We build industrial robots and sell them from a catalogue to line builders and factories. Our range has a gap for medium loads, so we need a floor-mounted six-axis industrial robot arm with its floor plate.

1. Carry 45 kg at 2 m reach to the wrist centre. The load's centre may lie 200 mm ahead of the tool flange and 100 mm off its axis. Allow 30 kg of user equipment on the elbow.
2. Ranges and top speeds, axes 1 to 6: ±180° at 160°/s; +130/-53° at 150°/s; +110/-170° at 160°/s; ±2,700° at 250°/s; ±120° at 250°/s; ±2,700° at 340°/s. Top speed isn't needed at full load and full stretch.
3. Return to a point within 0.1 mm, approached from the same side. Hold the load when power fails, and restart without a reference run.
4. If control fails, axes 1, 2, 3 and 5 must stop mechanically without breaking a main structural part.
5. Tool face to ISO 9409-1-80-6-M8. Each arm ships with our tube lamp, which has two M5 threads 128 mm apart.
6. Feet to fit our existing risers: four M24 bolts on 470 × 430 mm, and 25 mm pins at two opposite corners of 356 × 524 mm. The floor plate takes M24 anchors.
7. Connect at the rear to our 400 V cabinet by two size 24 B connectors, and to an 8 mm air hose. Bring air to the elbow.
8. IP65, indoors.
9. At most 800 kg without floor plate and lamp.
10. 600 a year, at a works cost below €20,000.

We machine, hob gears, cut and form sheet, weld, paint and assemble, but can't grind or lap gear teeth. Regular suppliers cast iron, steel and light alloys, forge, extrude, mould plastics and rubber, heat-treat, and make drives and electronics.

# The design

**What the stretched arm asks for**

The worst static case is the arm stretched out straight and level. Counting the elbow's 190 mm offset and the load's 100 mm, the payload alone loads the shoulder with 45 × 9.81 × (0.750 + √(1.212² + 0.290²)) = 881 N m. The arm's own weight adds more than that. I size for a little more than the brief, with the load 235 mm off the flange and 40 kg on the elbow. The estimate is then 2,990 N m at the shoulder and 960 N m at the elbow.

At the wrist, the load's centre lies up to √(362² + 100²) = 376 mm from axes 4 and 5. That gives 166 N m, and about 15 more for the hand itself. Axis 6 sees 45 × 9.81 × 0.100 = 44 N m.

**A plain serial arm**

The shoulder stands 400 mm out from axis 1. The upper arm is 750 mm long, the elbow offset 190 and the forearm 850. Reach is 400 + 750 + √(190² + 850²) = 2,021 mm.

A parallelogram would keep the elbow motor low, but its links lock near their dead points, and axis 3 must swing 280°. A balancer would relieve the shoulder. It would also add joints and cost, and the motor copes without it. A one-sided upper arm leaves room for the elbow to fold over backward.

**Motors and reducers, axis by axis**

Torque at the joint is motor stall torque × ratio × efficiency, or the reducer's rating if that is less.

| Axis | Working | Available | Needed |
|---|---|---|---|
| 1 | 27 × 140 × 0.8, limited by reducer | 1,960 N m | acceleration only |
| 2 | 27 × 160 × 0.8 | 3,450 | 2,990 |
| 3 | 11 × 140 × 0.8 | 1,230 | 960 |
| 4, 5 | 3.2 × 87 × 39/37 × 0.75 | 220 | about 181 |
| 6 | limited by reducer | 120 | 44 |

The 2.5 kW elbow motor would give the shoulder only 11 × 160 × 0.8 = 1,408 N m, so axis 2 needs the 4.5 kW size. At 150°/s (2.62 rad/s) that motor leaves 4,500 × 0.8 / 2.62 = 1,375 N m. A fully loaded, stretched arm must therefore lift more slowly, as the brief allows.

Bought cycloidal reducers contain the main bearings that carry each link. The shoulder's twelve M16 screws hold by friction: 12 × 130 kN × 0.15 × 0.09 m = 21 kN m, against a peak of 8.6. The motor brakes hold the load, with 32 × 160 = 5,120 N m at the shoulder.

**A full turn through a hollow base**

Cables need the middle of axis 1, so its motor stands to one side and drives a 26:104 spur pair into a hollow 35:1 reducer. The harness twists over 720 mm between a clamp in the base and a seal above the turntable. Half a turn makes 180 / 0.72 = 250° a metre, which calls for torsion-rated cable. The three thick motor cables lose their jackets there, so that their cores twist singly.

A fixed stop would cost range. The lug, its two buffers and a 40 mm block take up 196 mm at about 250 mm radius, or 45°. So the block slides 104 mm each way on two 25 mm rods, and axis 1 stops at 181.3°.

**Endless turning at the wrist**

Three 5.5 kg motors at the wrist would move 16.5 kg about 1 m outward. That adds 162 N m, a third of the shoulder's reserve, and their cables would limit axis 4. I put them behind the elbow and drive through three nested shafts.

Reducer 4 sits in the elbow barrel, because the forearm's collar is only 120 mm across. The outermost shaft, a 62 mm tube, turns the wrist. Inside it run a 20 mm tube for axis 5 and a 10 mm rod for axis 6.

The rod is 838 mm long and turns at 340 / 6 × 63 = 3,570 rpm. Held only at its ends it would whirl at about 1,700 rpm. A bush halfway along raises that above 6,500. The wrist axes are coupled, so the controller corrects 5 for 4, and 6 for both.

**Teeth that nobody has to grind**

The spur gears run at 10 to 13 m/s, too fast for teeth distorted by a quench. Sending every gear out for grinding works against the cost limit. I use 42CrMo4 stock that is already tempered and cut the teeth last, true to ground seats. They will wear sooner than hardened, ground teeth, so their flank stress and life must be worked out before release.

The four small mitres of axis 6 are too heavily loaded for that, so they are case-hardened 16MnCr5 with 0.16 mm of backlash a pair.

**Castings for 600 a year**

The base, column, upper arm, elbow and wrist are sand-cast in ductile iron. Weldments would need many fitted plates and stress relief, and die-casting tools are too dear at this volume. Each casting has draft and 3 mm of stock on most machined faces, and the hollow ones are cored.

The upper arm is an open section with a 12 mm web and crossed ribs. Behind their rounded rims its side walls are at least 15 mm thick, and they are 118 deep. At peak torque each carries 8,600 / 0.228 = 38 kN, or about 21 MPa against a yield of some 250, so in lifting stiffness governs. Sideways bending, twist from the offset forearm and the blow on a stop are still to be worked out.

The forearm, gearcase and motor plate lie far out, so they are A356 aluminium. Covers and cable supports are laser-cut sheet. The floor plate is 25 mm S235, 900 × 1,400, with six anchor holes.

**Lines, position and sealing**

Beyond the turntable the lines of axes 3 to 6 and the air hose run in conduits up the upper arm's far side to the elbow. None enters the forearm. Multi-turn encoders keep count from a 3.6 V cell on a board behind a hatch in the base, and the cabinet is told when the cell runs low.

On the base and the wrist, gaskets lie inside the cover screws; the upper arm's covers go on with sealant. Lip seals close the shafts, and a V-ring runs on the base's neck. The lamp sits on a turned adapter at the flange.

**Building and servicing it**

The base stands on an open frame. The turntable goes in with reducer 1, whose carrier is screwed from below. Shoulder, upper arm and elbow follow. The wrist is built and shimmed on the bench and goes on with the forearm. Two clamp collars are tightened through plugs, then the inner shafts slide in from behind. The wrist's first gears and motors, the harness and the base's covers come next, then the floor plate and the lamp. Plugs let grease in and out, and gauge holes at every joint set the zeros.

**Check against the brief**

1. Payload and reach: met on static torque, at 2,021 mm. The life of the main bearings is to be worked out from their load ratings, then tested. The 30 kg on the elbow is in the torque sums; the M8 threads in the elbow housing that would hold it are to be tested.
2. Ranges: met, with stops 1 to 2° beyond them on axes 1, 2, 3 and 5, and none on 4 and 6. Speeds: met by ratio, with motors at up to about 4,000 rpm; how warm they run is to be tested. A user's hose led past the wrist limits axes 4 and 6 to half a turn.
3. Repeatability: to be tested. Play ahead of reducer 6 is an estimated 3 arc minutes at the flange, or 0.09 mm at 100 mm off axis, so one-sided approach matters. The roll tube yields about an arc minute per 36 N m. Holding the load and restarting: met. The brakes give 5,120 N m at the shoulder, 1,820 at the elbow and 367 at axes 4 and 5, against 2,990, 960 and 181.
4. Stops: to be tested. First the blow's energy and the force on the lugs of axes 2, 3 and 5 need a sum, and larger buffers if a lug would break. A full-speed blow on axis 1 may bend the two rods, which are then renewed.
5. Tool face and lamp: met, with six M8 on an 80 mm circle and two M5 screws 128 mm apart.
6. Feet and anchors: met, with M24 bolts on 470 × 430 mm, 25 mm pins on 356 × 524 and 28 mm anchor holes.
7. Connectors and air: met, with two 24 B sockets and an 8 mm fitting at the rear, and a union at the elbow.
8. IP65: to be tested.
9. Mass: not yet shown. The design figure is 680 kg, but a piece-by-piece estimate gives 724, less than a tenth inside 800, so the first arm must be weighed.
10. Cost: not costed. Bought parts and our own hours must be added up against the €20,000 before release. Tempered gears, sand castings, and motors and reducers shared between axes serve it. Edges where cuts run out on cast skin still need deburring by hand.

design.py (build123d, millimetres) builds the pieces and their assembly, and ends with product, the parts list, where each made piece names the folder of its shop programs. Its other words: bodies: what moves as one, the first standing still; joins: how the copies of a body hold; joints: a tree, each at 0 in the pose drawn; couples: gears, screws, belts and cables; followers: pushed along until they touch; cables: drawn only; order: each copy with the way it comes from, and how far; show: about six seconds of the product at work; stands: false if it is held, hung or bolted down; mounted: what a wall, door or bench holds; pushed: stays until it is moved on; yearly: how many are made in a year; spec: the ratings, loads, sizes and flows of such a product; drives: what moves each axis; tools: tool points with their payload; harnesses: wires and cables with their ends, holds and runs, cut to length; tolerances: datums, sizes and fits that matter, by piece. Part 1 of 6:

FILE: design.py
"""Six-axis industrial arm for 45 kg at 2 m, on its floor plate, with a tube lamp on the flange."""
import math
from functools import cache
from typing import NamedTuple

from build123d import *


# ---------------------------------------------------------------- kinds of features and of bought units

class Holes(NamedTuple):
    """Like holes, drilled down from a plane. kind: "drill", "tap", "ream" or "bottom" (reamed right down); head: a counterbore (across, deep); sink: a countersink across; fine: a fine thread's pitch."""
    plane: Plane
    points: list
    d: float
    depth: float
    kind: str = "drill"
    head: tuple = None
    sink: float = 0
    fine: float = 0

    @property
    def pitch(self):
        return self.fine or PITCH[self.d]


class Seat(NamedTuple):
    """A round recess under a plane. fit: bored H7 or gauged, with a lead-in; cored: open so wide in the blank; boss: a spigot that stays; over: metal above the plane."""
    plane: Plane
    d: float
    depth: float
    fit: bool = False
    cored: float = 0
    boss: float = 0
    over: float = 0


class Flat(NamedTuple):
    """A face milled down to a plane: length along the plane's x, width, corner radius, and the metal above it."""
    plane: Plane
    length: float
    width: float
    corner: float = 12
    over: float = 7


class Teeth(NamedTuple):
    module: float
    count: int
    angle: float = 20
    backlash: float = 0.05

    @property
    def pitch_r(self):
        return self.module * self.count / 2

    @property
    def tip_r(self):
        return self.pitch_r + self.module

    @property
    def root_r(self):
        return self.pitch_r - 1.25 * self.module

    @property
    def hub_r(self):
        """The bore of a hub that is broached to take these teeth as a spline."""
        return self.pitch_r - 0.75 * self.module


class Motor(NamedTuple):
    """A flange servomotor: its face is z = 0, its shaft points to +z, its sockets to +x. key: wide, and its top from the axis."""
    square: float
    length: float
    cap: float
    flange: float
    circle: float
    screw: float
    pilot: float
    shaft: float
    reach: float
    key: tuple
    sockets: tuple


class Reducer(NamedTuple):
    """A cycloidal reducer: its input end is z = 0, its output face z = length. Screw circles are (across, count, thread)."""
    body: float
    flange: float
    lead: float
    thick: float
    length: float
    case_screws: tuple
    carrier: float
    carrier_screws: tuple
    bore: float


class BoreClip(NamedTuple):
    """A circlip in a bore and its DIN 472 groove: open so wide inside, thick, the groove across and wide, and the metal behind the groove."""
    inside: float
    thick: float
    groove: float
    wide: float
    margin: float


X, Y, Z = Vector(1, 0, 0), Vector(0, 1, 0), Vector(0, 0, 1)


def facing(way, x=0, y=0, z=0):
    """The plane at a point that looks that way; its x is the link's x, or its y on a plane that looks along x."""
    return Plane((x, y, z), Y if abs(way.X) > 1e-6 else X, way)


def radial(angle, r=0, y=0, x=0, z=0):
    """The plane through an axis along y at (x, z), so many degrees behind the upright; it looks backward, and its x points outward from radius r."""
    return Plane(Pos(x, y, z) * Rot(0, angle, 0) * Plane((0, 0, r), Z, X).location)


def polar(r, angle):
    return r * math.cos(math.radians(angle)), r * math.sin(math.radians(angle))


def circle_of(d, count, start=None):
    """Points on a circle, straddling its x axis unless a first angle is given."""
    return [polar(d / 2, (180 / count if start is None else start) + 360 * k / count) for k in range(count)]


def corners(x, y):
    return [(x, y), (-x, y), (-x, -y), (x, -y)]


# ---------------------------------------------------------------- axes and pose

PLATE = (900, 1400, 25)
SHOULDER_OUT, SHOULDER_UP = 400, 700
UPPER_ARM, ELBOW_OFFSET, FOREARM, FLANGE_OUT = 750, 190, 850, 162
SWING, LEAN, BEND, ROLL, TILT, TWIST = 15, 21, -96, -22, 36, -27
RANGES = [(-180, 180), (-53, 130), (-170, 110), (-2700, 2700), (-120, 120), (-2700, 2700)]
OVERRUN = 2  # degrees that axes 2 and 5 have to spare before they meet a buffer

# ---------------------------------------------------------------- shop sizes

DRAFT, LEAST_DRAFT = 1.5, 1.2
STOCK = 3  # on the machined faces of castings
LEAD_IN = 0.5
EDGE_BREAK, PLATE_CHAMFER = 0.3, 0.5  # on cut edges that a hand meets, and round the floor plate's top
SEAL_CONE = 15  # degrees, of the cone that leads a shaft into a lip seal (DIN 3760)
SLIP, GRIP = 0.02, 0.006  # a side: off a pilot that slides into its seat, and on a bearing's pressed seat
PUSH, BONDED = 0.004, 0.012  # a side, on the seat of a bearing ring that slides in, and of one that is set in retaining compound
FLOAT = 1  # behind a bearing whose shaft is located elsewhere
PITCH = {3: 0.5, 4: 0.7, 5: 0.8, 6: 1, 8: 1.25, 10: 1.5, 12: 1.75, 16: 2, 24: 3}
CLEAR = {3: 3.4, 4: 4.5, 5: 5.5, 6: 6.6, 8: 9, 10: 11, 12: 13.5, 16: 17.5, 24: 26}
CAP_HEAD = {3: (5.5, 2.5), 4: (7, 3), 5: (8.5, 4), 6: (10, 5), 8: (13, 6), 10: (16, 8), 12: (18, 10), 16: (24, 14)}  # ISO 4762: head, key
WASHER = {6: (12, 1.6), 8: (16, 1.6)}  # captive, 300 HV: across, thick
DRILL_POINT, JIG_POINT = 140, 118
PLUG_THREAD = (12, 1.5)  # DIN 906 and DIN 908
CORD, CORD_GROOVE = 2, (2.8, 1.6)  # O-rings, and their groove: wide, deep

# ---------------------------------------------------------------- motors, reducers and gears

MAIN_MOTOR = Motor(180, 220, 52, 18, 200, 12, 114.3, 28, 70, (8, 17), ((-28, -192), (28, -192)))
ELBOW_MOTOR = Motor(176, 136, 42, 18, 200, 12, 114.3, 28, 45, (8, 17), ((-28, -112), (28, -112)))
WRIST_MOTOR = Motor(100, 182, 34, 10, 115, 8, 95, 19, 40, (6, 12), ((0, -160), (0, -112)))
SOCKET_D, SOCKET_OUT = 23, 14  # M23 sockets, and how far they stand off the motor's side
SWING_REDUCER = Reducer(284, 342, 15, 30, 115, (317, 12, 12), 240, (190, 9, 16), 102)
SHOULDER_REDUCER = Reducer(280, 324, 35, 30, 120, (303, 16, 12), 236, (180, 12, 16), 56)
ELBOW_REDUCER = Reducer(200, 238, 30, 25, 100, (220, 12, 10), 164, (112, 9, 12), 46)
WRIST_REDUCER = Reducer(110, 138, 26, 12, 52, (125, 12, 6), 90, (68, 9, 8), 38)  # axes 4 and 5
HAND_REDUCER = Reducer(84, 107, 20, 10, 42, (96, 8, 5), 70, (38, 9, 6), 20)
# The spur gears and the large mitres run at 9 to 13 m/s, too fast for teeth as they leave a quench, and the shop has no gear grinder.
# So they are of tempered bar, their teeth are cut last, on the ground seats, and neither teeth nor splines are heated again
SWING_PINION, CENTRE_GEAR = Teeth(2, 26), Teeth(2, 104)
MOTOR_PINION, IDLER, SHAFT_GEAR = Teeth(1.5, 37), Teeth(1.5, 69), Teeth(1.5, 39)
CROSS_GEAR = Teeth(2, 35)
LARGE_MITRE, SMALL_MITRE = Teeth(2.5, 20, backlash=0.06), Teeth(2.5, 12, backlash=0.08)
MITRE_TIP, MITRE_ROOT = 2, 2.8  # over and under the pitch cone, at the heel
MITRE_FACE = {LARGE_MITRE: 8, SMALL_MITRE: 6}
TILT_SPLINE, TWIST_SPLINE, SOCKET_PLAY = Teeth(0.5, 34, 25, 0.01), Teeth(0.5, 18, 25, 0.01), 0.025


def case_holes(plane, reducer, depth):
    across, count, thread = reducer.case_screws
    return Holes(plane, circle_of(across, count), thread, depth, "tap")


def carrier_holes(plane, reducer, depth, head=None):
    across, count, thread = reducer.carrier_screws
    return Holes(plane, circle_of(across, count), CLEAR[thread], depth, head=head)


def plug_hole(plane, spot, depth, head=None):
    return Holes(plane, [spot], PLUG_THREAD[0], depth, "tap", head, fine=PLUG_THREAD[1])


def zero_hole(way, x=0, y=0, z=0, turn=Pos()):
    """Each axis has one in both its links. At its zero they lie side by side, and take the two pins of the mastering gauge"""
    return Holes(Plane(turn * facing(way, x, y, z).location), [(0, 0)], 5, 6, "bottom")


def motor_holes(plane, motor, depth):
    return Holes(plane, circle_of(motor.circle, 4), motor.screw, depth, "tap")


# ---------------------------------------------------------------- base (z = 0 under its feet, the connector box toward +x)

BELLY, DECK, NECK_TOP = 50, 255, 399
DRUM_R, DECK_R, NECK_R, NECK_BORE_R, BASE_WALL = 290, 284, 192, 180, 12
FOOT_BOLT, FOOT_PIN, FOOT_R, SOLE_R, FOOT_TOP = (235, 215), (178, 262), 46, 26, 112
FOOT_DOWEL = (25, 50)  # two stand in the floor plate, under feet that lie across from each other
FOOT_DIAMOND = (24, 0.03, 3, 0.08)  # the second is a diamond pin, which takes up 0.3 either way in their distance: shank, its oversize, land, play
FOOT_MIDDLE = [(bolt + pin) / 2 for bolt, pin in zip(FOOT_BOLT, FOOT_PIN)]
BOX_END, BOX_HALF, BOX_TOP, BOX_BLEND = 366, 170, 278, 70
BOX_PAD = (36, 32, 312)  # on each rear corner of the box: long, wide, top
WINDOW, WINDOW_CORNER = (210, 140, 165), 14  # wide, high, its middle over the feet
PAD_RING, PAD_SIZE, PAD_COUNT = 257, (44, 48, 15), 24
TOOTH_RING, TOOTH_SIZE, TOOTH_COUNT, TOOTH_SLOPE = 205, (40, 40, 52), 16, (24, 32)  # the slope: long, high
NECK_FLUTES, FLUTE_SIZE = 24, (22, 4, 48)  # round the neck's rim: wide, deep, high
STOP_X, STOP_SIZE, STOP_FOOT = 256, (80, 40, 116), 281  # the trailing stop of axis 1
STOP_RODS, STOP_ROD, STOP_ROD_Z, STOP_BUSH = (-19, 19), (25, 320), 303, 28
SWING_LUG_HALF, SWING_BUFFER = 26, (64, 60, 52)
STOP_TRAVEL = SWING_LUG_HALF + SWING_BUFFER[2] + STOP_SIZE[1] / 2 + 6
EAR_IN, EAR_OUT, EAR_TOP = STOP_TRAVEL + STOP_SIZE[1] / 2, BOX_HALF - 1, 333
EAR_HAUNCH = (84, 40)  # inside the box, under each ear: wide, deep
EAR_BUTTRESS = [(182, 108, 8), (213, 108, 4), (213, 134), (232, 134), (232, 167), (205, 167, 12), (182, 144, 12)]  # from the deck up to each ear's inner end
ROD_FACE, ROD_DEPTH, ROD_SCREW = facing(Y, STOP_X, EAR_OUT, STOP_ROD_Z), STOP_ROD[1] + 6, (8, 16)
SWING_SEAT, SEAT_UNDER = 245, 215  # both faces of the floor that carries reducer 1
TUBE_D, TUBE_BORE, TUBE_FLANGE, TUBE_TOP, TUBE_RING = 75, 67, (116, 8), 424, 12
NECK_SEAL, NECK_GROOVE = (355, 6.5, 7), 382  # a V-ring VL in a groove of the turntable runs on the neck's rim: its seat, section and fitted width
WELL_DRAIN, WELL_DRAIN_D = Plane(Rot(0, 0, 157.5) * facing(X, z=239).location), 12  # from the well round reducer 1, through a rib under the deck, to the open
SUMP = (148, 175, 28)  # in the well's floor: from, to, wide
SWING_DRAIN = (0, -48)  # under reducer 1, reached through the hatch
CLAMP_SCREWS, BASE_CLAMP = [(-42, 0), (42, 0)], Plane((170, 0, 107), -Y, -Z)  # the first cable clamp hangs on two pillars
BELLY_SHEET, PANEL_SHEET = 3, 4
GASKET, REBATE, LEDGE = 3, 2, 7  # foam, squeezed by a third: it lies in a rebate inside the screws, and the cover bears on the casting
BELLY_OPENING, BELLY_D, BELLY_SEAT, BELLY_RING = 484, 526, BELLY + BELLY_SHEET, 70
HATCH_Y, HATCH_Z, HATCH_WINDOW, HATCH_SIZE, HATCH_POINTS = 296, 150, (150, 90), (196, 136, 10), corners(88, 58)  # on the far side
PANEL_FACE, HATCH_FACE = facing(X, BOX_END, 0, WINDOW[2]), facing(Y, 0, HATCH_Y, HATCH_Z)
EARTH_WASHER, BOND_WASHER, RING_TONGUE = (6.4, 11, 0.7), (4.3, 8, 0.5), 0.8  # DIN 6798 A, under the earth wires' rings
PANEL_SIZE = (260, 190)
BELLY_POINTS = circle_of(BELLY_D - 14, 12, 0)
PANEL_POINTS = [*corners(118, 83), (0, 83), (0, -83), (118, 0), (-118, 0)]
ANCHOR_D = 28
ANCHOR_HOLES = Holes(facing(Z, z=PLATE[2]), [*corners(400, 650), (400, 0), (-400, 0)], ANCHOR_D, PLATE[2], sink=ANCHOR_D + 2 * PLATE_CHAMFER)
BASE_CUTS = {
    "soles": [Flat(facing(-Z, x, y), 170, 160) for x, y in corners(*FOOT_MIDDLE)],
    "screw face": Seat(facing(-Z, z=SEAT_UNDER), 226, 0, cored=64, over=STOCK + 1),
    "tube bore": Seat(facing(-Z, z=SEAT_UNDER), TUBE_D, 36, fit=True, cored=64),
    "carrier screws": carrier_holes(facing(-Z, z=SEAT_UNDER), SWING_REDUCER, 36),
    "tube screws": Holes(facing(-Z, z=SEAT_UNDER), circle_of(100, 4), 6, 14, "tap"),
    "earth screw": Holes(facing(-Z, 95, -105, SEAT_UNDER - STOCK), [(0, 0)], 6, 12, "tap"),
    "drain": plug_hole(facing(-Z, z=SEAT_UNDER), SWING_DRAIN, 35),
    "well drain": Holes(WELL_DRAIN.offset(DECK_R + 1), [(0, 0)], WELL_DRAIN_D, DECK_R + 6 - SUMP[1]),
    "belly seat": Seat(facing(-Z, z=BELLY), BELLY_D + 2, BELLY_SHEET, cored=BELLY_OPENING),
    "clamp screws": Holes(BASE_CLAMP, CLAMP_SCREWS, 6, 14, "tap"),
    "belly rebate": Seat(facing(-Z, z=BELLY_SEAT), BELLY_OPENING + 2 * LEDGE, REBATE, cored=BELLY_OPENING),
    "belly screws": Holes(facing(-Z, z=BELLY_SEAT), BELLY_POINTS, 6, 11, "tap"),
    "foot bolts": Holes(facing(-Z), corners(*FOOT_BOLT), CLEAR[24], FOOT_TOP + 5),
    "locating holes": Holes(facing(-Z), corners(*FOOT_PIN), FOOT_DOWEL[0], FOOT_TOP + 5, "ream"),
    "neck rim": Seat(facing(Z, z=NECK_TOP), 2 * NECK_R + 12, 0, cored=2 * NECK_BORE_R - 6, over=STOCK + 1),
    "carrier seat": Seat(facing(Z, z=SWING_SEAT + 4), SWING_REDUCER.carrier, 4, fit=True, cored=64),
    "washer faces": Holes(facing(Z, z=FOOT_TOP + 2), corners(*FOOT_BOLT), 48, 2),
    "panel face": Flat(PANEL_FACE, 330, 250, over=8),
    "panel rebate": Flat(PANEL_FACE.offset(-REBATE), WINDOW[0] + 2 * LEDGE, WINDOW[1] + 2 * LEDGE, WINDOW_CORNER + LEDGE, REBATE),
    "panel screws": Holes(PANEL_FACE, PANEL_POINTS, 6, 14, "tap"),
    "hatch face": Flat(HATCH_FACE, 224, 226, over=6),
    "hatch rebate": Flat(HATCH_FACE.offset(-REBATE), HATCH_WINDOW[0] + 2 * LEDGE, HATCH_WINDOW[1] + 2 * LEDGE, WINDOW_CORNER + LEDGE, REBATE),
    "hatch screws": Holes(HATCH_FACE, HATCH_POINTS, 6, 12, "tap"),
    "rod holes": Holes(ROD_FACE, [(x, 0) for x in STOP_RODS], STOP_ROD[0], ROD_DEPTH, "bottom"),
    "rod screws": Holes(facing(Z, STOP_X, EAR_IN + 15, EAR_TOP), [(x, 0) for x in STOP_RODS], ROD_SCREW[0], 20, "tap"),
    "zero hole": zero_hole(Y, y=NECK_R + 0.5, z=NECK_TOP - 14),
}

# ---------------------------------------------------------------- column (on axis 1, z = 0 under the base's feet, the shoulder toward -x)

TABLE_R, TABLE_UNDER, TABLE_TOP = 196, 402, 430
SPIGOT_R, COLUMN_SEAT = 172, SWING_SEAT + SWING_REDUCER.length - SWING_REDUCER.lead
SWING_MOTOR_X, SWING_MOTOR_Z = SWING_PINION.pitch_r + CENTRE_GEAR.pitch_r, 446
SWING_GEAR_Z, SWING_GEAR_WIDTH, SWING_GEAR_SKIRT = 372, 20, 8  # the centre gear's seat
SWING_BEARING, SWING_BEARING_Z = (90, 115, 13), 397  # 61818
TUBE_SEAL = (TUBE_D, 95, 10)
SHOULDER_R, SHOULDER_SEAT, SHOULDER_MOTOR_Y = 182, -15, -85
SHOULDER_OUTPUT = SHOULDER_SEAT - SHOULDER_REDUCER.lead + SHOULDER_REDUCER.length
CREST = [(-420, 864), (-250, 822, 700), (8, 660, 500), (116, 470, 200), (118, 412)]  # the wall's edge from the side: x, z, radius
THROAT = [(-150, 412), (-245, 440, 200), (-360, 492, 200), (-490, 506)]
NEAR_FLANK = [(-620, -44), (-470, -48, 300), (-260, -106, 600), (-50, -146, 400), (140, -122)]  # the walls from above: x, y, radius
NEAR_INSIDE = [(-620, -34), (-215, -44, 120), (-85, -122, 200), (140, -104)]
FAR_FLANK = [(-620, 66), (-290, 78, 600), (-60, 126, 400), (140, 130)]
FAR_WALL = 16
COLUMN_ROOM = [(-296, 512, 10), (-236, 590, 60), (-206, 700, 200), (-262, 832, 60), (-330, 910), (135, 910), (135, TABLE_TOP - 8), (-128, TABLE_TOP - 8, 20)]
SCOOP = [(-470, 590, 20), (-192, 523, 44), (-192, 700, 90), (-320, 812, 60), (-470, 825, 20)]
CABLE_WINDOW = [(-160, 628, 10), (-160, 548, 10), (-86, 532, 10), (-78, 592, 10)]
RATING_FRAME = Plane(facing(-Y, 0, -134, 520).location * Rot(0, 4.5, 0))
BUFFER, BUFFER_R, BUFFER_Y = (54, 54, 40), 196, 48
BUFFER_FRONT, BUFFER_REAR = -12, 32  # the faces of the shoulder's buffers, in degrees behind the upper arm's line
FRONT_STOP, REAR_STOP = BUFFER_FRONT - RANGES[1][1] - OVERRUN, BUFFER_REAR - RANGES[1][0] + OVERRUN
FRONT_LUG = [(150, 0), (278, 0, 6), (278, -26, 6), (218, -44, 70), (172, -104), (150, -90)]  # from axis 2, off the struck face, radius
FRONT_ROOT = [(150, 52), (172, 54), (184, 2, 40), (262, -3), (262, -24), (214, -42), (170, -80), (150, -76)]  # where that lug flares into the disc, beside the buffer's way
FRONT_FLARE = [(0, -56), (SHOULDER_R - 4, -56), (208, -30, 40), (252, -16), (252, 16), (0, 16)]  # its thickness: radius, y
EYE, ZERO_PAD = (-368, 886), (-490, -420, 878)  # the pad for the zero gauge: from, to, top
SWING_LUG_X, SWING_LUG_Z = -243, 367
SWING_HAUNCH = (413, 460, 35)  # over the buffers the lug spreads at 45 degrees into the throat: from, to, radius
WALL_BLEND, TABLE_ROUND = 16, 5
STOP_SHELF = 26  # under the rear stop's face, from wall to wall
TABLE_EARS, TABLE_EAR_R = (-138, -42, 42, 138), 214
TOWER_D, TOWER_BORE, TOWER_SPIGOT, TOWER_TOP, CABLE_CORE = 78, 68, (76, 18), 650, 68  # the tube that carries the harness on above the turntable
TABLE_BOSS, DISC_HOLES = (20, -164, 440), [(-131, 22 - 20 * k) for k in range(4)]
POST_X, POST_Y, POST_SCREWS = 146, 116, [(0, -11), (0, 11)]  # the cable posts stand on both sides of motor 1
POST_FACES = [Plane(Pos(POST_X, 0, TABLE_TOP) * Rot(0, 0, turn) * Rot(0, -LEAST_DRAFT, 0) * Pos(-POST_Y, 0)) for turn in (90, -90)]
STAY_FACE = Plane(Pos(0, 0, TABLE_TOP) * Rot(LEAST_DRAFT, 0, 0) * Pos(-88, -48) * Rot(0, 0, 180))  # the stay that holds motor 2's cables behind the window
BRACKET_PAD, BRACKET_SCREWS = facing(Y, -110, 132, 464), [(-22, 0), (22, 0)]
SWING_MOTOR_FACE = facing(Z, SWING_MOTOR_X, 0, SWING_MOTOR_Z)
SHOULDER_FACE = facing(Y, -SHOULDER_OUT, SHOULDER_SEAT, SHOULDER_UP)
SHOULDER_MOTOR_FACE = facing(-Y, -SHOULDER_OUT, SHOULDER_MOTOR_Y, SHOULDER_UP)
COLUMN_CUTS = {
    "case face": Seat(facing(-Z, z=COLUMN_SEAT), 2 * SPIGOT_R + 8, 0, cored=270, over=8),
    "case seat": Seat(facing(-Z, z=COLUMN_SEAT), SWING_REDUCER.body, 17, fit=True, cored=216),
    "seal groove": Seat(facing(-Z, z=NECK_TOP + NECK_SEAL[2]), NECK_GROOVE, 0, boss=NECK_SEAL[0], over=14),
    "bearing seat": Seat(facing(-Z, z=SWING_BEARING_Z), SWING_BEARING[1], SWING_BEARING[2] + FLOAT, fit=True, cored=CABLE_CORE - 4),
    "seal seat": Seat(facing(-Z, z=SWING_BEARING_Z + SWING_BEARING[2] + FLOAT), TUBE_SEAL[1], TUBE_SEAL[2], fit=True, cored=CABLE_CORE - 4),
    "case screws": case_holes(facing(-Z, z=COLUMN_SEAT), SWING_REDUCER, 24),
    "swing motor face": Flat(SWING_MOTOR_FACE, 190, 190, 25, STOCK + 1),
    "swing motor pilot": Seat(SWING_MOTOR_FACE, MAIN_MOTOR.pilot, 5, fit=True),
    "pinion pocket": Seat(SWING_MOTOR_FACE.offset(-5), 62, 82),
    "swing motor screws": motor_holes(SWING_MOTOR_FACE, MAIN_MOTOR, 22),
    "tower face": Seat(facing(Z, z=SWING_MOTOR_Z), TOWER_D + 34, 0, cored=CABLE_CORE - 4, over=STOCK + 1),
    "tower seat": Seat(facing(Z, z=SWING_MOTOR_Z), TOWER_SPIGOT[0], 26, fit=True, cored=CABLE_CORE - 4),
    "shoulder face": Seat(SHOULDER_FACE, SHOULDER_REDUCER.flange + 4, 0, cored=266, over=STOCK + 1),
    "shoulder seat": Seat(SHOULDER_FACE, SHOULDER_REDUCER.body, 37, fit=True, cored=266),
    "shoulder screws": case_holes(SHOULDER_FACE, SHOULDER_REDUCER, 24),
    "motor face": Flat(SHOULDER_MOTOR_FACE, 208, 208, 25, STOCK + 1),
    "motor pilot": Seat(SHOULDER_MOTOR_FACE, MAIN_MOTOR.pilot, 5, fit=True),
    "shaft hole": Seat(SHOULDER_MOTOR_FACE.offset(-5), 70, 30),
    "motor screws": motor_holes(SHOULDER_MOTOR_FACE, MAIN_MOTOR, 20),
    "grease hole": plug_hole(SHOULDER_MOTOR_FACE, (0, 116), 36),
    "grease face": Seat(SHOULDER_MOTOR_FACE.shift_origin(SHOULDER_MOTOR_FACE.from_local_coords((0, 116))), 40, 0, over=STOCK + 1),
    "fill and vent": [plug_hole(facing(X, SWING_MOTOR_X + 91), (0, 424), 64), plug_hole(facing(Z, z=TABLE_TOP - 1), (8, 78), 36)],  # of reducer 1
    "lifting eye": Holes(facing(-Y, EYE[0], -52, EYE[1]), [(0, 0)], 20, 44),
    "ear holes": Holes(facing(Z, z=TABLE_TOP), [polar(TABLE_EAR_R, a) for a in TABLE_EARS], 16, 30),
    "bracket screws": Holes(BRACKET_PAD, BRACKET_SCREWS, 8, 14, "tap"),
    "buffer screws": [Holes(facing(side * Y, SWING_LUG_X, side * SWING_LUG_HALF, SWING_LUG_Z), [(0, 0)], 8, 14, "tap") for side in (1, -1)],
    "post screws": [Holes(face, POST_SCREWS, 6, 14, "tap") for face in POST_FACES],
    "stay screws": Holes(STAY_FACE, POST_SCREWS, 6, 14, "tap"),
    "drain": plug_hole(SHOULDER_MOTOR_FACE.offset(-13), (-58, -110), 24),
    "boss hole": Holes(facing(Z, *TABLE_BOSS), [(0, 0)], 10, 16, "tap"),
    "disc holes": Holes(SHOULDER_MOTOR_FACE.offset(-13), DISC_HOLES, 5, 6),
    "zero holes": [zero_hole(Y, y=TABLE_R, z=TABLE_UNDER + 14), zero_hole(-X, -SHOULDER_OUT - SHOULDER_R, SHOULDER_SEAT - 12, SHOULDER_UP)],
}

# ---------------------------------------------------------------- upper arm (on axis 2, z toward the elbow)

ARM_NEAR, ARM_PARTING, ARM_FAR, ARM_WEB = 118, 168, 236, 12
ARM_HUB_R, ARM_HALF, ARM_HEAD_R = 160, 122, 118
ARM_WAIST, ARM_NECK = 330, 610  # between these the arm's sides are parallel
ARM_SKIRT, ARM_HEAD_SKIRT, ARM_HEAD_FAR = 30, 50, 206
NEAR_TROUGH = (105, 164, 600)  # half wide, from, to
FAR_TROUGH = (99, 70, 710)
RIB_CROSS, RIB_REACH, RIB_THICK = 355, (103, 172), 12
ELBOW_SEAT, ELBOW_MOTOR_Y = 10, -60
ELBOW_OUTPUT = ELBOW_SEAT - ELBOW_REDUCER.lead + ELBOW_REDUCER.length
HUB_POCKET_R, HUB_FLOOR = 137, SHOULDER_OUTPUT + 25
HEAD_POCKET_R, HEAD_FLOOR = 90, ELBOW_OUTPUT + 20
HUB_COVER_D, HEAD_COVER_D, COVER_SHEET = 304, 212, 2
ARM_BOSSES, ARM_BOSS_TOP = [(-36, RIB_CROSS - 5), (62, RIB_CROSS - 5), (36, 496), (-24, 230)], ARM_NEAR + 22
ARM_PAD, ARM_PAD_SIZE = facing(-Y, 62, ARM_NEAR + 2, 584), (30, 40)  # under the head, in the trough
LUG_RIDGE = (52, 9, 2)  # across the near face of the buffers' lug: long, wide, high
ARM_CLAMPS = [facing(Y, 0, ARM_FAR, 300), Plane(facing(Y, 10, ARM_FAR, 550).location * Rot(0, 0, 40))]
ARM_CUTS = {
    "hub seat": Seat(facing(-Y, 0, SHOULDER_OUTPUT - 4), SHOULDER_REDUCER.carrier, 4, fit=True),
    "head seat": Seat(facing(-Y, 0, ELBOW_OUTPUT - 4, UPPER_ARM), ELBOW_REDUCER.carrier, 4, fit=True),
    "hub floor": Seat(facing(Y, 0, HUB_FLOOR), 210, 0, over=STOCK + 1),
    "hub screws": carrier_holes(facing(Y, 0, HUB_FLOOR), SHOULDER_REDUCER, 35),
    "hub grease hole": plug_hole(facing(Y, 0, HUB_FLOOR), (0, 0), 35),
    "head floor": Seat(facing(Y, 0, HEAD_FLOOR, UPPER_ARM), 136, 0, over=STOCK + 1),
    "head screws": carrier_holes(facing(Y, 0, HEAD_FLOOR, UPPER_ARM), ELBOW_REDUCER, 30),
    "head grease hole": plug_hole(facing(Y, 0, HEAD_FLOOR, UPPER_ARM), (0, 0), 30),
    "hub rim": Seat(facing(Y, 0, ARM_FAR + 2), HUB_COVER_D + 8, 0, cored=2 * HUB_POCKET_R - 6, over=STOCK + 1),
    "hub cover screws": Holes(facing(Y, 0, ARM_FAR + 2), circle_of(HUB_COVER_D - 16, 6), 6, 12, "tap"),
    "head rim": Seat(facing(Y, 0, ARM_HEAD_FAR + 2, UPPER_ARM), HEAD_COVER_D + 8, 0, cored=2 * HEAD_POCKET_R - 6, over=STOCK + 1),
    "head cover screws": Holes(facing(Y, 0, ARM_HEAD_FAR + 2, UPPER_ARM), circle_of(HEAD_COVER_D - 16, 6), 6, 12, "tap"),
    "clamp screws": [Holes(face, CLAMP_SCREWS, 6, 14, "tap") for face in ARM_CLAMPS],
    "accessory holes": Holes(facing(-Y, 0, ARM_BOSS_TOP), ARM_BOSSES, 6.8, 46),
    "accessory threads": Holes(facing(-Y, 0, ARM_BOSS_TOP), ARM_BOSSES, 8, 14, "tap"),
    "pad hole": Holes(ARM_PAD, [(0, -4)], 6, 10, "tap"),
    "zero holes": [zero_hole(-X, 3.5 - ARM_HUB_R, ARM_SKIRT + 14), zero_hole(-X, 3.5 - ARM_HEAD_R, ARM_HEAD_SKIRT + 14, UPPER_ARM)],
}

# ---------------------------------------------------------------- elbow (on axis 4 over axis 3, the forearm toward -x)

BARREL_R, BARREL_FRONT, BARREL_REAR, ELBOW_R = 110, -160, -58, 130
ROLL_SEAT, FOREARM_PILOT, GEARCASE_PILOT = -104, 166, 70
ROLL_INPUT = ROLL_SEAT + WRIST_REDUCER.lead
ROLL_OUTPUT = ROLL_INPUT - WRIST_REDUCER.length
WEB = [(-10, -152, -66, -106), (-100, -146, -66, -92), (-180, -124, -60, -70), (-250, -106, -50, -50)]  # barrel to disc: z, front, rear, near face
TRAY_PAD, TRAY_SIZE, TRAY_X = (-104, 115), (148, 130, 22), -58
BARREL_PAD = (-154, -138, 34, 117)  # on top, ahead of the tray: from, to, half wide, top
# A lug on the upper arm's head runs in a channel of the elbow, and meets a buffer one degree past each end of the range.
HEAD_LUG_R, HEAD_LUG_Y, CHANNEL_R, CHANNEL_Y = 147, 68, 163, 65
ELBOW_BUFFER, BUFFER_BLOCK_Y = (38, 44, 36), (54, 113)
ELBOW_BUFFER_FACES = [facing(-Z, -148, 85, BUFFER[2] - 12 - ELBOW_OFFSET), radial(-32, 140, 90, z=-ELBOW_OFFSET).offset(-ELBOW_BUFFER[2])]
GEARCASE_Y, GEARCASE_Z, GEARCASE_REAR, GEARCASE_WALL = (-214, 112), (-58, 72), 4, 14
GEARCASE_BOSSES, PLATE_ROUND = [(-186, 42), (-186, 6), (-186, -30)], 9  # on the gearcase's front; on the motor plate's edges
MOTOR_ROW = 12  # the wrist motors' height over axis 4
NEAR_MOTOR_X, PAIR_MOTOR_X = 35, 82
PAIR_CENTRES = MOTOR_PINION.pitch_r + SHAFT_GEAR.pitch_r
IDLER_CENTRES = SHAFT_GEAR.pitch_r + IDLER.pitch_r
ROLL_CENTRES = IDLER_CENTRES + IDLER.pitch_r + MOTOR_PINION.pitch_r
TWIST_MOTOR_WAY = math.degrees(math.asin(MOTOR_ROW / PAIR_CENTRES))  # where each motor lies round axis 4, from +y
TILT_MOTOR_WAY = 180 - TWIST_MOTOR_WAY
ROLL_MOTOR_WAY = 180 - math.degrees(math.asin(MOTOR_ROW / ROLL_CENTRES))
IDLER_AT = polar(IDLER_CENTRES, ROLL_MOTOR_WAY)
WRIST_MOTOR_FACES = [facing(X, NEAR_MOTOR_X, *polar(ROLL_CENTRES, ROLL_MOTOR_WAY)),
                     facing(X, PAIR_MOTOR_X, *polar(PAIR_CENTRES, TILT_MOTOR_WAY)),
                     facing(X, PAIR_MOTOR_X, *polar(PAIR_CENTRES, TWIST_MOTOR_WAY))]
GEAR_WIDTH, LONG_PINION, SHORT_PINION = 14, 54, 36  # the pinions' far ends from the motor's face
ROLL_PLANE, TILT_PLANE, TWIST_PLANE = NEAR_MOTOR_X - LONG_PINION, PAIR_MOTOR_X - LONG_PINION, PAIR_MOTOR_X - SHORT_PINION
IDLER_BEARING, TILT_GEAR_BEARING, TWIST_GEAR_BEARING, PLATE_BEARING = (17, 35, 14), (30, 42, 7), (20, 32, 7), (20, 32, 10)  # 3003, 61806, 61804, 3804
PLATE_FLOOR = 63  # the bottom of the motor plate's gear pocket
GEARCASE_POINTS = [(68, 32), (68, -12), (-64, 42), (-64, -30)]
PLATE_POINTS = [(-182, 62), (-160, -46), (0, 63), (0, -47), (60, 63), (52, -47)]
PLATE_DOWELS, DOWEL = [(-190, -46), (95, 54)], (6, 18)
PIN_ROOM = 0.5  # both pins lie shut in between the floors of two blind holes
PLATE_DIAMOND = (9, 0.02, 1, 0.04)  # the one further from axis 4 is a diamond pin, which takes up 0.1 either way: shank, its oversize, land, play
TAIL_FACE, TAIL_SCREWS = Plane(Pos(GEARCASE_REAR - STOCK, 44, GEARCASE_Z[1] + 2) * Rot(0, LEAST_DRAFT, 0) * Pos(26, 0)), [(0, -14), (26, -14)]  # on the motor plate's top
FOREARM_SCREWS = circle_of(186, 12)
ELBOW_FACE = facing(Y, 0, ELBOW_SEAT, -ELBOW_OFFSET)
ELBOW_MOTOR_FACE = facing(-Y, 0, ELBOW_MOTOR_Y, -ELBOW_OFFSET)
PLUG_BOSSES = [(-132, 48), (-80, 34)]
ELBOW_CUTS = {
    "elbow face": Seat(ELBOW_FACE, ELBOW_REDUCER.flange + 6, 0, cored=186, over=STOCK + 1),
    "elbow seat": Seat(ELBOW_FACE, ELBOW_REDUCER.body, 32, fit=True, cored=180),
    "elbow screws": case_holes(ELBOW_FACE, ELBOW_REDUCER, 20),
    "motor face": Flat(ELBOW_MOTOR_FACE, 182, 182, 25, STOCK + 1),
    "motor pilot": Seat(ELBOW_MOTOR_FACE, ELBOW_MOTOR.pilot, 5, fit=True),
    "shaft hole": Seat(ELBOW_MOTOR_FACE.offset(-5), 60, 28),
    "motor screws": motor_holes(ELBOW_MOTOR_FACE, ELBOW_MOTOR, 20),
    "plug faces": Holes(facing(-Y, 0, -BARREL_R - 5), PLUG_BOSSES, 32, 3),
    "grease hole": plug_hole(facing(-Y, 0, -BARREL_R - 2), PLUG_BOSSES[0], 56),  # shows whether reducer 4 leaks; that shares the gearcase's grease
    "drain": plug_hole(facing(X, ELBOW_R - 1, -25, -ELBOW_OFFSET), (0, 0), 38),  # of reducer 3
    "rib hole": Holes(facing(-Y, -117, 1 - BARREL_R, -14), [(0, 0)], 8, 12, "tap"),
    "zero hole": zero_hole(-Z, y=ELBOW_SEAT - 14, z=-ELBOW_OFFSET - ELBOW_R),
    "accessory hole": Holes(facing(-Y, 0, -BARREL_R - 2), PLUG_BOSSES[1:], 8, 14, "tap"),
    "front face": Seat(facing(-X, BARREL_FRONT), 2 * BARREL_R + 4, 0, cored=150, over=7),
    "forearm seat": Seat(facing(-X, BARREL_FRONT), FOREARM_PILOT, 8, fit=True, cored=150),
    "roll face": Seat(facing(-X, BARREL_FRONT + 8), FOREARM_PILOT - 4, ROLL_SEAT - BARREL_FRONT - 8, cored=100),
    "roll seat": Seat(facing(-X, ROLL_SEAT), WRIST_REDUCER.body, 28, fit=True, cored=58),
    "roll screws": case_holes(facing(-X, ROLL_SEAT), WRIST_REDUCER, 15),
    "forearm screws": Holes(facing(-X, BARREL_FRONT), FOREARM_SCREWS, 8, 18, "tap"),
    "rear face": Flat(facing(X, BARREL_REAR, 0, sum(GEARCASE_Z) / 2), 250, 132),
    "gearcase seat": Seat(facing(X, BARREL_REAR), GEARCASE_PILOT, 22, fit=True, cored=58),
    "gearcase screws": Holes(facing(X, BARREL_REAR), GEARCASE_POINTS, 8, 16, "tap"),
    "tray pad": Flat(facing(Z, TRAY_PAD[0], 0, TRAY_PAD[1]), 64, 116),
    "tray screws": Holes(facing(Z, TRAY_PAD[0], 0, TRAY_PAD[1]), [(-12, 32), (-12, -32), (14, 0)], 6, 12, "tap"),
    "buffer screws": [Holes(face, [(0, 0)], 8, 14, "tap") for face in ELBOW_BUFFER_FACES],
    "block screw": Holes(facing(-Y, -164, BUFFER_BLOCK_Y[0], -148), [(0, 0)], 8, 14, "tap"),
}
GEARCASE_FLOOR = BARREL_REAR + GEARCASE_WALL
GEARCASE_CUTS = {
    "front face": Seat(facing(-X, BARREL_REAR), 2 * BARREL_R + 8, 0, fit=True, boss=GEARCASE_PILOT - 2 * SLIP, over=9),
    "pilot end": Seat(facing(-X, BARREL_REAR - 5), GEARCASE_PILOT + 10, 0, over=STOCK + 1),
    "shaft hole": Seat(facing(-X, BARREL_REAR - 5), 56, 24),
    "joint face": Flat(facing(X, GEARCASE_REAR, sum(GEARCASE_Y) / 2, sum(GEARCASE_Z) / 2), 345, 150),
    "screws": Holes(facing(X, GEARCASE_FLOOR), GEARCASE_POINTS, CLEAR[8], 18, head=(17, 2)),
    "idler seat": Seat(facing(X, GEARCASE_FLOOR + 14, *IDLER_AT), 24, 6, fit=True),
    "idler screw": Holes(facing(X, GEARCASE_FLOOR + 8, *IDLER_AT), [(0, 0)], 8, 15, "tap"),
    "plate screws": Holes(facing(X, GEARCASE_REAR), PLATE_POINTS, 6, 16, "tap"),
    "dowels": Holes(facing(X, GEARCASE_REAR), PLATE_DOWELS, DOWEL[0], DOWEL[1] / 2, "ream"),
    "grease hole": plug_hole(facing(Z, -22, -150, GEARCASE_Z[1]), (0, 0), 26, (24, 2)),
    "drain": plug_hole(facing(-Z, -22, -30, GEARCASE_Z[0] + 1), (0, 0), 32),
}
MOTOR_PLATE_CUTS = {
    "joint face": Flat(facing(-X, GEARCASE_REAR, sum(GEARCASE_Y) / 2, sum(GEARCASE_Z) / 2), 345, 150),
    "bearing seat": Seat(facing(-X, PLATE_FLOOR), PLATE_BEARING[1], PLATE_BEARING[2] + FLOAT, fit=True),
    "dowels": Holes(facing(-X, GEARCASE_REAR), [(y, -z) for y, z in PLATE_DOWELS], DOWEL[0], DOWEL[1] / 2 + PIN_ROOM, "ream"),
    "near pad": Flat(WRIST_MOTOR_FACES[0].shift_origin(WRIST_MOTOR_FACES[0].from_local_coords((-9, -5))), 120, 160, over=STOCK + 1),
    "pair pad": Flat(facing(X, PAIR_MOTOR_X, 0, sum(GEARCASE_Z) / 2), 240, 150, over=STOCK + 1),
    "pilots": [Seat(face, WRIST_MOTOR.pilot, 4, fit=True) for face in WRIST_MOTOR_FACES],
    "pinion holes": [Seat(face.offset(-4), 62, depth) for face, depth in zip(WRIST_MOTOR_FACES, (28, 17, 17))],
    "motor screws": [motor_holes(face, WRIST_MOTOR, 16) for face in WRIST_MOTOR_FACES],
    "near screws": Holes(facing(X, NEAR_MOTOR_X), PLATE_POINTS[:2], CLEAR[6], 33, head=(13, 8)),
    "pair screws": Holes(facing(X, PAIR_MOTOR_X), PLATE_POINTS[2:], CLEAR[6], 80, head=(13, 20)),
    "bracket screws": Holes(TAIL_FACE, TAIL_SCREWS, 6, 14, "tap"),
}

# ---------------------------------------------------------------- forearm (in the elbow's frame)

FOREARM_FLANGE_R, FOREARM_FLANGE, FOREARM_WALL = 104, 18, 7
COLLAR_R, COLLAR_FLANGE, COLLAR_SCREWS = 60, 12, circle_of(104, 8)
COLLAR_REAR = 159  # the forearm's end, from the wrist centre
FOREARM_END = COLLAR_REAR - FOREARM
TAPER = [(-176, 83), (-260, 68), (-360, 55), (-485, 47), (-570, 44), (-682, 44)]  # x, radius
FOREARM_RIBS, RIB_START, RIB_TOP = 8, -535, 53
# Wrist hub, roll tube and roll hub are one stiff spindle. The main bearings of reducer 4 locate it; the collar's bearing, 570 further on, floats and takes only radial load.
ROLL_BEARING, ROLL_BEARING_X, COLLAR_SPIGOT = (65, 90, 13), 143, 2.5  # 61913
ROLL_CLAMP, ROLL_CLAMP_SCREW, ROLL_CLAMPS = (60, 82, 19), (35.5, 12), (-195, -217)  # the clamp collars: size, where the screw's head bears, their middles
KEY_FACE = facing(-Z, 0, ROLL_CLAMP_SCREW[0], -77)  # at the zero of axis 4 a key reaches their screws through two plugs
FOREARM_CUTS = {
    "flange face": Seat(facing(X, BARREL_FRONT), 2 * FOREARM_FLANGE_R + 12, 0, fit=True, boss=FOREARM_PILOT - 2 * SLIP, over=13),
    "pilot end": Seat(facing(X, BARREL_FRONT + 6), FOREARM_PILOT + 14, 0, cored=140, over=7),
    "flange screws": Holes(facing(X, BARREL_FRONT), FOREARM_SCREWS, CLEAR[8], FOREARM_FLANGE + 1),
    "collar face": Seat(facing(-X, FOREARM_END), 2 * COLLAR_R + 12, 0, fit=True, boss=ROLL_BEARING[1] - 2 * SLIP, over=9),
    "collar end": Seat(facing(-X, FOREARM_END - COLLAR_SPIGOT), ROLL_BEARING[1] + 14, 0, cored=60, over=6),
    "circlip room": Seat(facing(-X, FOREARM_END - COLLAR_SPIGOT), 83, 5, cored=60),
    "key holes": [plug_hole(KEY_FACE, (x, 0), 22) for x in ROLL_CLAMPS],
    "collar screws": Holes(facing(-X, FOREARM_END), COLLAR_SCREWS, CLEAR[6], COLLAR_FLANGE + 1),
}

# ---------------------------------------------------------------- wrist (on the wrist centre, axis 5 along y, the flange toward -x)

NECK_OUT_R, HEAD_R, BELL_R, WRIST_REAR = 35, 43, 74, 135
HUB_PILOT, HUB_FLANGE, HUB_FACE, HUB_SCREWS = 60, (94, 8), 118, circle_of(82, 12)
PINION_SLEEVE_D, PINION_SLEEVE_SEAT = 55, 71
TILT_SEAT = 62
TILT_INPUT = TILT_SEAT - WRIST_REDUCER.lead
TILT_OUTPUT = TILT_INPUT + WRIST_REDUCER.length
CHEEK_R, CHEEK_IN, CHEEK_OUT, CROSS_CENTRES = 54, 38, 76, 2 * CROSS_GEAR.pitch_r
CHEEK_BEARING, CHEEK_BEARING_Y = (60, 78, 10), 39  # 61812
CARTRIDGE_D, CARTRIDGE_FLANGE, CARTRIDGE_FACE, CARTRIDGE_SCREWS, SHIM = 36, (58, 4.5), 51, circle_of(47, 4), 0.5
SMALL_PAIR, SMALL_PAIR_AT = (12, 24, 26), 22  # paired 71901, and their distance from the cones' apex
LARGE_PAIR, LARGE_PAIR_AT = (30, 47, 40), 38  # paired 71906
STUB_SEAT, STUB_NECK, STUB_END = 28, 35, 47  # a mitre shaft from its shoulder: seat, hob run-out, spline
COLLAR_SEAL, SHAFT_SEAL = (70, 80, 6), (20, 32, 7)
HAND_R, HAND_BACK, HAND_FRONT, HAND_SEAT = 59, -90, -138, -116
HAND_INPUT = HAND_SEAT + HAND_REDUCER.lead
TILT_ARM_R, TILT_ARM_THICK, TILT_PAD = 80, 16, (-115, 38, 72)  # the pad: x, long, wide
TILT_ARM_POINTS = [(TILT_PAD[0] + x, z) for x in (-9, 9) for z in (-26, 0, 26)]  # their friction carries the torque of axis 5
TILT_ARM_DOWELS = [(TILT_PAD[0], z) for z in (-12, 12)]
COVER_RING, COVER_THICK, COVER_CHAMFER, COVER_GASKET, COVER_REBATE = 47, 6, 2.4, 1, 0.8  # the gasket is squeezed by a fifth
COVER_POINTS = [(COVER_RING, 0), (0, COVER_RING), (0, -COVER_RING), (-CROSS_CENTRES, COVER_RING), (-CROSS_CENTRES, -COVER_RING), (-CROSS_CENTRES - COVER_RING, 0)]
# A flat on each side of the hand's barrel meets a buffer on the wrist's neck, which can then give 7 mm before the castings touch.
WRIST_BUFFER, WRIST_STUD, WRIST_BUFFER_X, TILT_STOP = (25, 15), (6, 7), -94, RANGES[4][1] + OVERRUN
STRIKE, STRIKE_Z, STRIKE_WIDE = (-113, -82), 50, 32  # the flats: from and to, off the axis; the width of their lug and of the buffers' rib
WRIST_BUFFER_FACES = [Plane(Rot(0, side * TILT_STOP, 0) * facing(-side * Z, WRIST_BUFFER_X, 0, side * (STRIKE_Z + WRIST_BUFFER[1])).location) for side in (1, -1)]
TWIST_ZERO = 45  # where the zero holes of axis 6 lie, from below toward the far side
WRIST_CUTS = {
    "rear face": Seat(facing(X, WRIST_REAR), 2 * COLLAR_R + 6, 0, cored=44, over=6),
    "flange recess": Seat(facing(X, WRIST_REAR), HUB_FLANGE[0] + 2, WRIST_REAR - HUB_FACE, cored=44),
    "hub seat": Seat(facing(X, HUB_FACE), HUB_PILOT, HUB_FACE - PINION_SLEEVE_SEAT, fit=True, cored=44),
    "sleeve seat": Seat(facing(X, HUB_FACE), PINION_SLEEVE_D, 98, fit=True, cored=44),
    "hub screws": Holes(facing(X, HUB_FACE), HUB_SCREWS, 6, 10, "tap"),
    "bell face": Seat(facing(Y, 0, TILT_SEAT), 2 * BELL_R + 6, 0, cored=100, over=7),
    "bell seat": Seat(facing(Y, 0, TILT_SEAT), WRIST_REDUCER.body, 27, fit=True, cored=62),
    "case screws": case_holes(facing(Y, 0, TILT_SEAT), WRIST_REDUCER, 15),
    "stub end": Seat(facing(-Y, 0, -CARTRIDGE_FACE), CHEEK_BEARING[0] + 16, 0, cored=26, over=6),
    "stub": Seat(facing(-Y, 0, -CHEEK_BEARING_Y), 104, 0, fit=True, boss=CHEEK_BEARING[0], over=CARTRIDGE_FACE - CHEEK_BEARING_Y),
    "cartridge seat": Seat(facing(-Y, 0, -CARTRIDGE_FACE), CARTRIDGE_D, 36, fit=True, cored=26),
    "cartridge screws": Holes(facing(-Y, 0, -CARTRIDGE_FACE), CARTRIDGE_SCREWS, 4, 9, "tap"),
    "buffer studs": [Holes(face.offset(12), [(0, 0)], WRIST_STUD[0], 12 + WRIST_STUD[1] + 1.5, "tap", head=(WRIST_BUFFER[0] + 1, 12)) for face in WRIST_BUFFER_FACES],
    "drain": plug_hole(facing(-Z, z=-HEAD_R), (0, 6), 16),
    "zero holes": [zero_hole(Y, WRIST_REAR - 7, COLLAR_R - 1), zero_hole(-Z, y=TILT_SEAT - 10, z=-BELL_R)],
}

TILT_CUTS = {
    "cover face": Flat(facing(-Y, -CROSS_CENTRES / 2, -CHEEK_OUT), 196, 126),
    "gear pocket": Flat(facing(-Y, -CROSS_CENTRES / 2, -CARTRIDGE_FACE), CROSS_CENTRES + 80, 80, 39.5, CHEEK_OUT - CARTRIDGE_FACE),
    "cartridge seat": Seat(facing(-Y, -CROSS_CENTRES, -CARTRIDGE_FACE), CARTRIDGE_D, 45, fit=True),
    "cartridge screws": Holes(facing(-Y, -CROSS_CENTRES, -CARTRIDGE_FACE), CARTRIDGE_SCREWS, 4, 9, "tap"),
    "cover rebate": Flat(facing(-Y, -CROSS_CENTRES / 2, COVER_REBATE - CHEEK_OUT), CROSS_CENTRES + 87, 87, 43, COVER_REBATE),
    "cover screws": Holes(facing(-Y, 0, -CHEEK_OUT), COVER_POINTS, 4, 12, "tap"),
    "stub hole": Seat(facing(-Y, 0, -CARTRIDGE_FACE), 73, 15),
    "bearing seat": Seat(facing(Y, 0, -CHEEK_IN), CHEEK_BEARING[1], CHEEK_BEARING_Y + CHEEK_BEARING[2] + FLOAT / 2 - CHEEK_IN, fit=True, cored=70),
    "pad": Flat(facing(Y, TILT_PAD[0], TILT_OUTPUT), 60, 94),
    "arm screws": Holes(facing(Y, 0, TILT_OUTPUT), TILT_ARM_POINTS, 8, 16, "tap"),
    "dowels": Holes(facing(Y, 0, TILT_OUTPUT), TILT_ARM_DOWELS, 6, 10, "ream"),
    "front face": Seat(facing(-X, HAND_FRONT), 2 * HAND_R + 6, 0, cored=72, over=6),
    "flange recess": Seat(facing(-X, HAND_FRONT), HAND_REDUCER.flange + 2, HAND_SEAT - HAND_FRONT, cored=72),
    "reducer seat": Seat(facing(-X, HAND_SEAT), HAND_REDUCER.body, 20.5, fit=True),
    "mitre room": Seat(facing(-X, HAND_INPUT), 38, 20),
    "case screws": case_holes(facing(-X, HAND_SEAT), HAND_REDUCER, 12),
    "grease hole": plug_hole(facing(Y, -81.5, 29.5), (0, 0), 20),  # between the barrel's back and the bell
    "zero hole": zero_hole(-Z, HAND_SEAT + 8, 0, -HAND_R, Rot(TWIST_ZERO, 0, 0)),
}
TILT_ARM_BACK = TILT_OUTPUT + TILT_ARM_THICK
TILT_ARM_CUTS = {
    "carrier seat": Seat(facing(-Y, 0, TILT_OUTPUT - STOCK), WRIST_REDUCER.carrier, STOCK, fit=True),
    "pad": Flat(facing(-Y, TILT_PAD[0] - 9, TILT_OUTPUT), 60, 150, over=STOCK + 1),
    "dowels": Holes(facing(-Y, 0, TILT_OUTPUT), TILT_ARM_DOWELS, 6, TILT_ARM_THICK + 2, "ream"),
    "carrier screws": carrier_holes(facing(Y, 0, TILT_ARM_BACK), WRIST_REDUCER, 20, (14, 8)),
    "pad screws": Holes(facing(Y, 0, TILT_ARM_BACK), TILT_ARM_POINTS, CLEAR[8], 20, head=(14, 8)),
    "grease hole": plug_hole(facing(Y, 0, TILT_ARM_BACK), (0, 0), 20, (20, 4.5)),
    "zero hole": zero_hole(-Z, y=TILT_OUTPUT + 1, z=-TILT_ARM_R),
}

# ---------------------------------------------------------------- tool flange and lamp (z = 0 on reducer 6, z outward)

FLANGE_D, FLANGE_THICK = 116, FLANGE_OUT + HAND_FRONT
ISO_CIRCLE, ISO_SPIGOT, ISO_RECESS, ISO_DEPTH = 80, 100, 50, 6  # ISO 9409-1-80-6-M8
FLANGE_CUTS = {
    "tool screws": Holes(facing(Z, z=FLANGE_THICK), circle_of(ISO_CIRCLE, 6), 8, 14, "tap"),
    "tool pin": Holes(facing(Z, z=FLANGE_THICK), [(ISO_CIRCLE / 2, 0)], 8, 9, "ream"),
    "carrier screws": carrier_holes(facing(Z, z=FLANGE_THICK - ISO_DEPTH), HAND_REDUCER, 19, (11, 7)),
}
FLANGE_ZERO = zero_hole(Y, 0, FLANGE_D / 2, 10, Rot(0, 0, -TWIST_ZERO))
ADAPTER_D, ADAPTER_THICK = 140, 13
LAMP_POINTS = [(0, 64), (0, -64)]
ADAPTER_CUTS = {
    "screws": Holes(facing(Z, z=ADAPTER_THICK), circle_of(ISO_CIRCLE, 6), CLEAR[8], 14, head=(14, 8.5)),
    "pin": Holes(facing(Z, z=ADAPTER_THICK), [(ISO_CIRCLE / 2, 0)], 8, 14, "ream"),
    "lamp screws": Holes(facing(Z, z=ADAPTER_THICK), LAMP_POINTS, CLEAR[5], 14),
}
LAMP_LENGTH, LAMP_TUBE, LAMP_CAP, LAMP_RODS, LAMP_OUT, LAMP_LOOP = 300, 66, (98, 12), 37, 49, 15


# ================================================================ features

BOTTOM = (Align.CENTER, Align.CENTER, Align.MIN)
CUT = Mode.SUBTRACT


def outline(points, plane=Plane.XY):
    """A face through corners (x, y); a third number rounds that corner."""
    spots, ends, edges = [Vector(p[0], p[1]) for p in points], [], []
    for k, (point, here) in enumerate(zip(points, spots)):
        if len(point) < 3:
            ends.append((here, here))
            continue
        back, on = (spots[k - 1] - here).normalized(), (spots[(k + 1) % len(spots)] - here).normalized()
        half = math.acos(back.dot(on)) / 2
        ends.append((here + back * point[2] / math.tan(half), here + on * point[2] / math.tan(half)))
        edges.append(Edge.make_three_point_arc(ends[-1][0], here + (back + on).normalized() * point[2] * (1 / math.sin(half) - 1), ends[-1][1]))
    edges += [Edge.make_line(a[1], b[0]) for a, b in zip(ends, ends[1:] + ends[:1]) if (a[1] - b[0]).length > 1e-6]
    face = Face(Wire(edges))
    return plane * (face if face.normal_at().Z > 0 else -face)


def oblong(x0, x1, y0, y1, radius, plane=Plane.XY):
    return outline([(x, y, radius) if radius else (x, y) for x, y in ((x0, y0), (x1, y0), (x1, y1), (x0, y1))], plane)


def stadium(a, b, radius, plane=Plane.XY):
    """A face with round ends about a and b."""
    way = Vector(*b) - Vector(*a)
    return plane * (Pos(*a) * Rot(0, 0, math.degrees(math.atan2(way.Y, way.X))) * oblong(-radius, way.length + radius, -radius, radius, radius))


def disc(d, plane=Plane.XY):
    return Face(Wire.make_circle(d / 2, plane))


def hexagon(flats, plane=Plane.XY):
    return outline(circle_of(flats / math.cos(math.pi / 6), 6, 0), plane)


def spun(profile, plane=Plane.XY):
    """The solid of a profile (radius, height) about a plane's normal."""
    return plane * Solid.revolve(outline(profile, Plane.XZ), 360, Axis.Z)


def turned(profile, plane=Plane.XY, mode=Mode.ADD):
    revolve(plane * outline(profile, Plane.XZ), Axis(plane.origin, plane.z_dir), mode=mode)


def ring(bore, d, z0, z1):
    return [(bore / 2, z0), (d / 2, z0), (d / 2, z1), (bore / 2, z1)]


def broken(profile):
    """A turned profile in which a third number chamfers that corner."""
    out = []
    for k, p in enumerate(profile):
        for q in (profile[k - 1], profile[(k + 1) % len(profile)]) if len(p) > 2 else ():
            share = p[2] / math.dist(p[:2], q[:2])
            out.append((p[0] + (q[0] - p[0]) * share, p[1] + (q[1] - p[1]) * share))
        if len(p) == 2:
            out.append(p)
    return out


def lying(face, length, pull):
    """A prism along a face's normal that lies in a mould's parting: both its ends fall away from the parting by the draft."""
    way, reach = face.normal_at(), 400
    fall, start = reach * math.tan(math.radians(LEAST_DRAFT)), face.center() - pull * face.center().dot(pull)
    reach, fall = (reach, fall) if 2 * fall < length - 1 else (reach * (length - 1) / (2 * fall), (length - 1) / 2)
    roof = [(0, 0), (fall, -reach), (length - fall, -reach), (length, 0), (length - fall, reach), (fall, reach)]
    side = Plane(start, way, way.cross(pull))
    return Solid.extrude(face, way * length) & Solid.extrude(outline(roof, side.offset(-400)), side.z_dir * 800)


def spread(cuts):
    return [(name, cut) for name, entry in cuts.items() for cut in (entry if isinstance(entry, list) else [entry])]


def drilled(holes):
    """The drill for a hole, and how deep its full size goes."""
    if holes.kind == "tap":
        return round(holes.d - holes.pitch + 0.01, 1), holes.depth + 3 * holes.pitch
    return (round(holes.d - 0.2, 1), holes.depth + (holes.kind == "ream")) if holes.kind != "drill" else (holes.d, holes.depth)
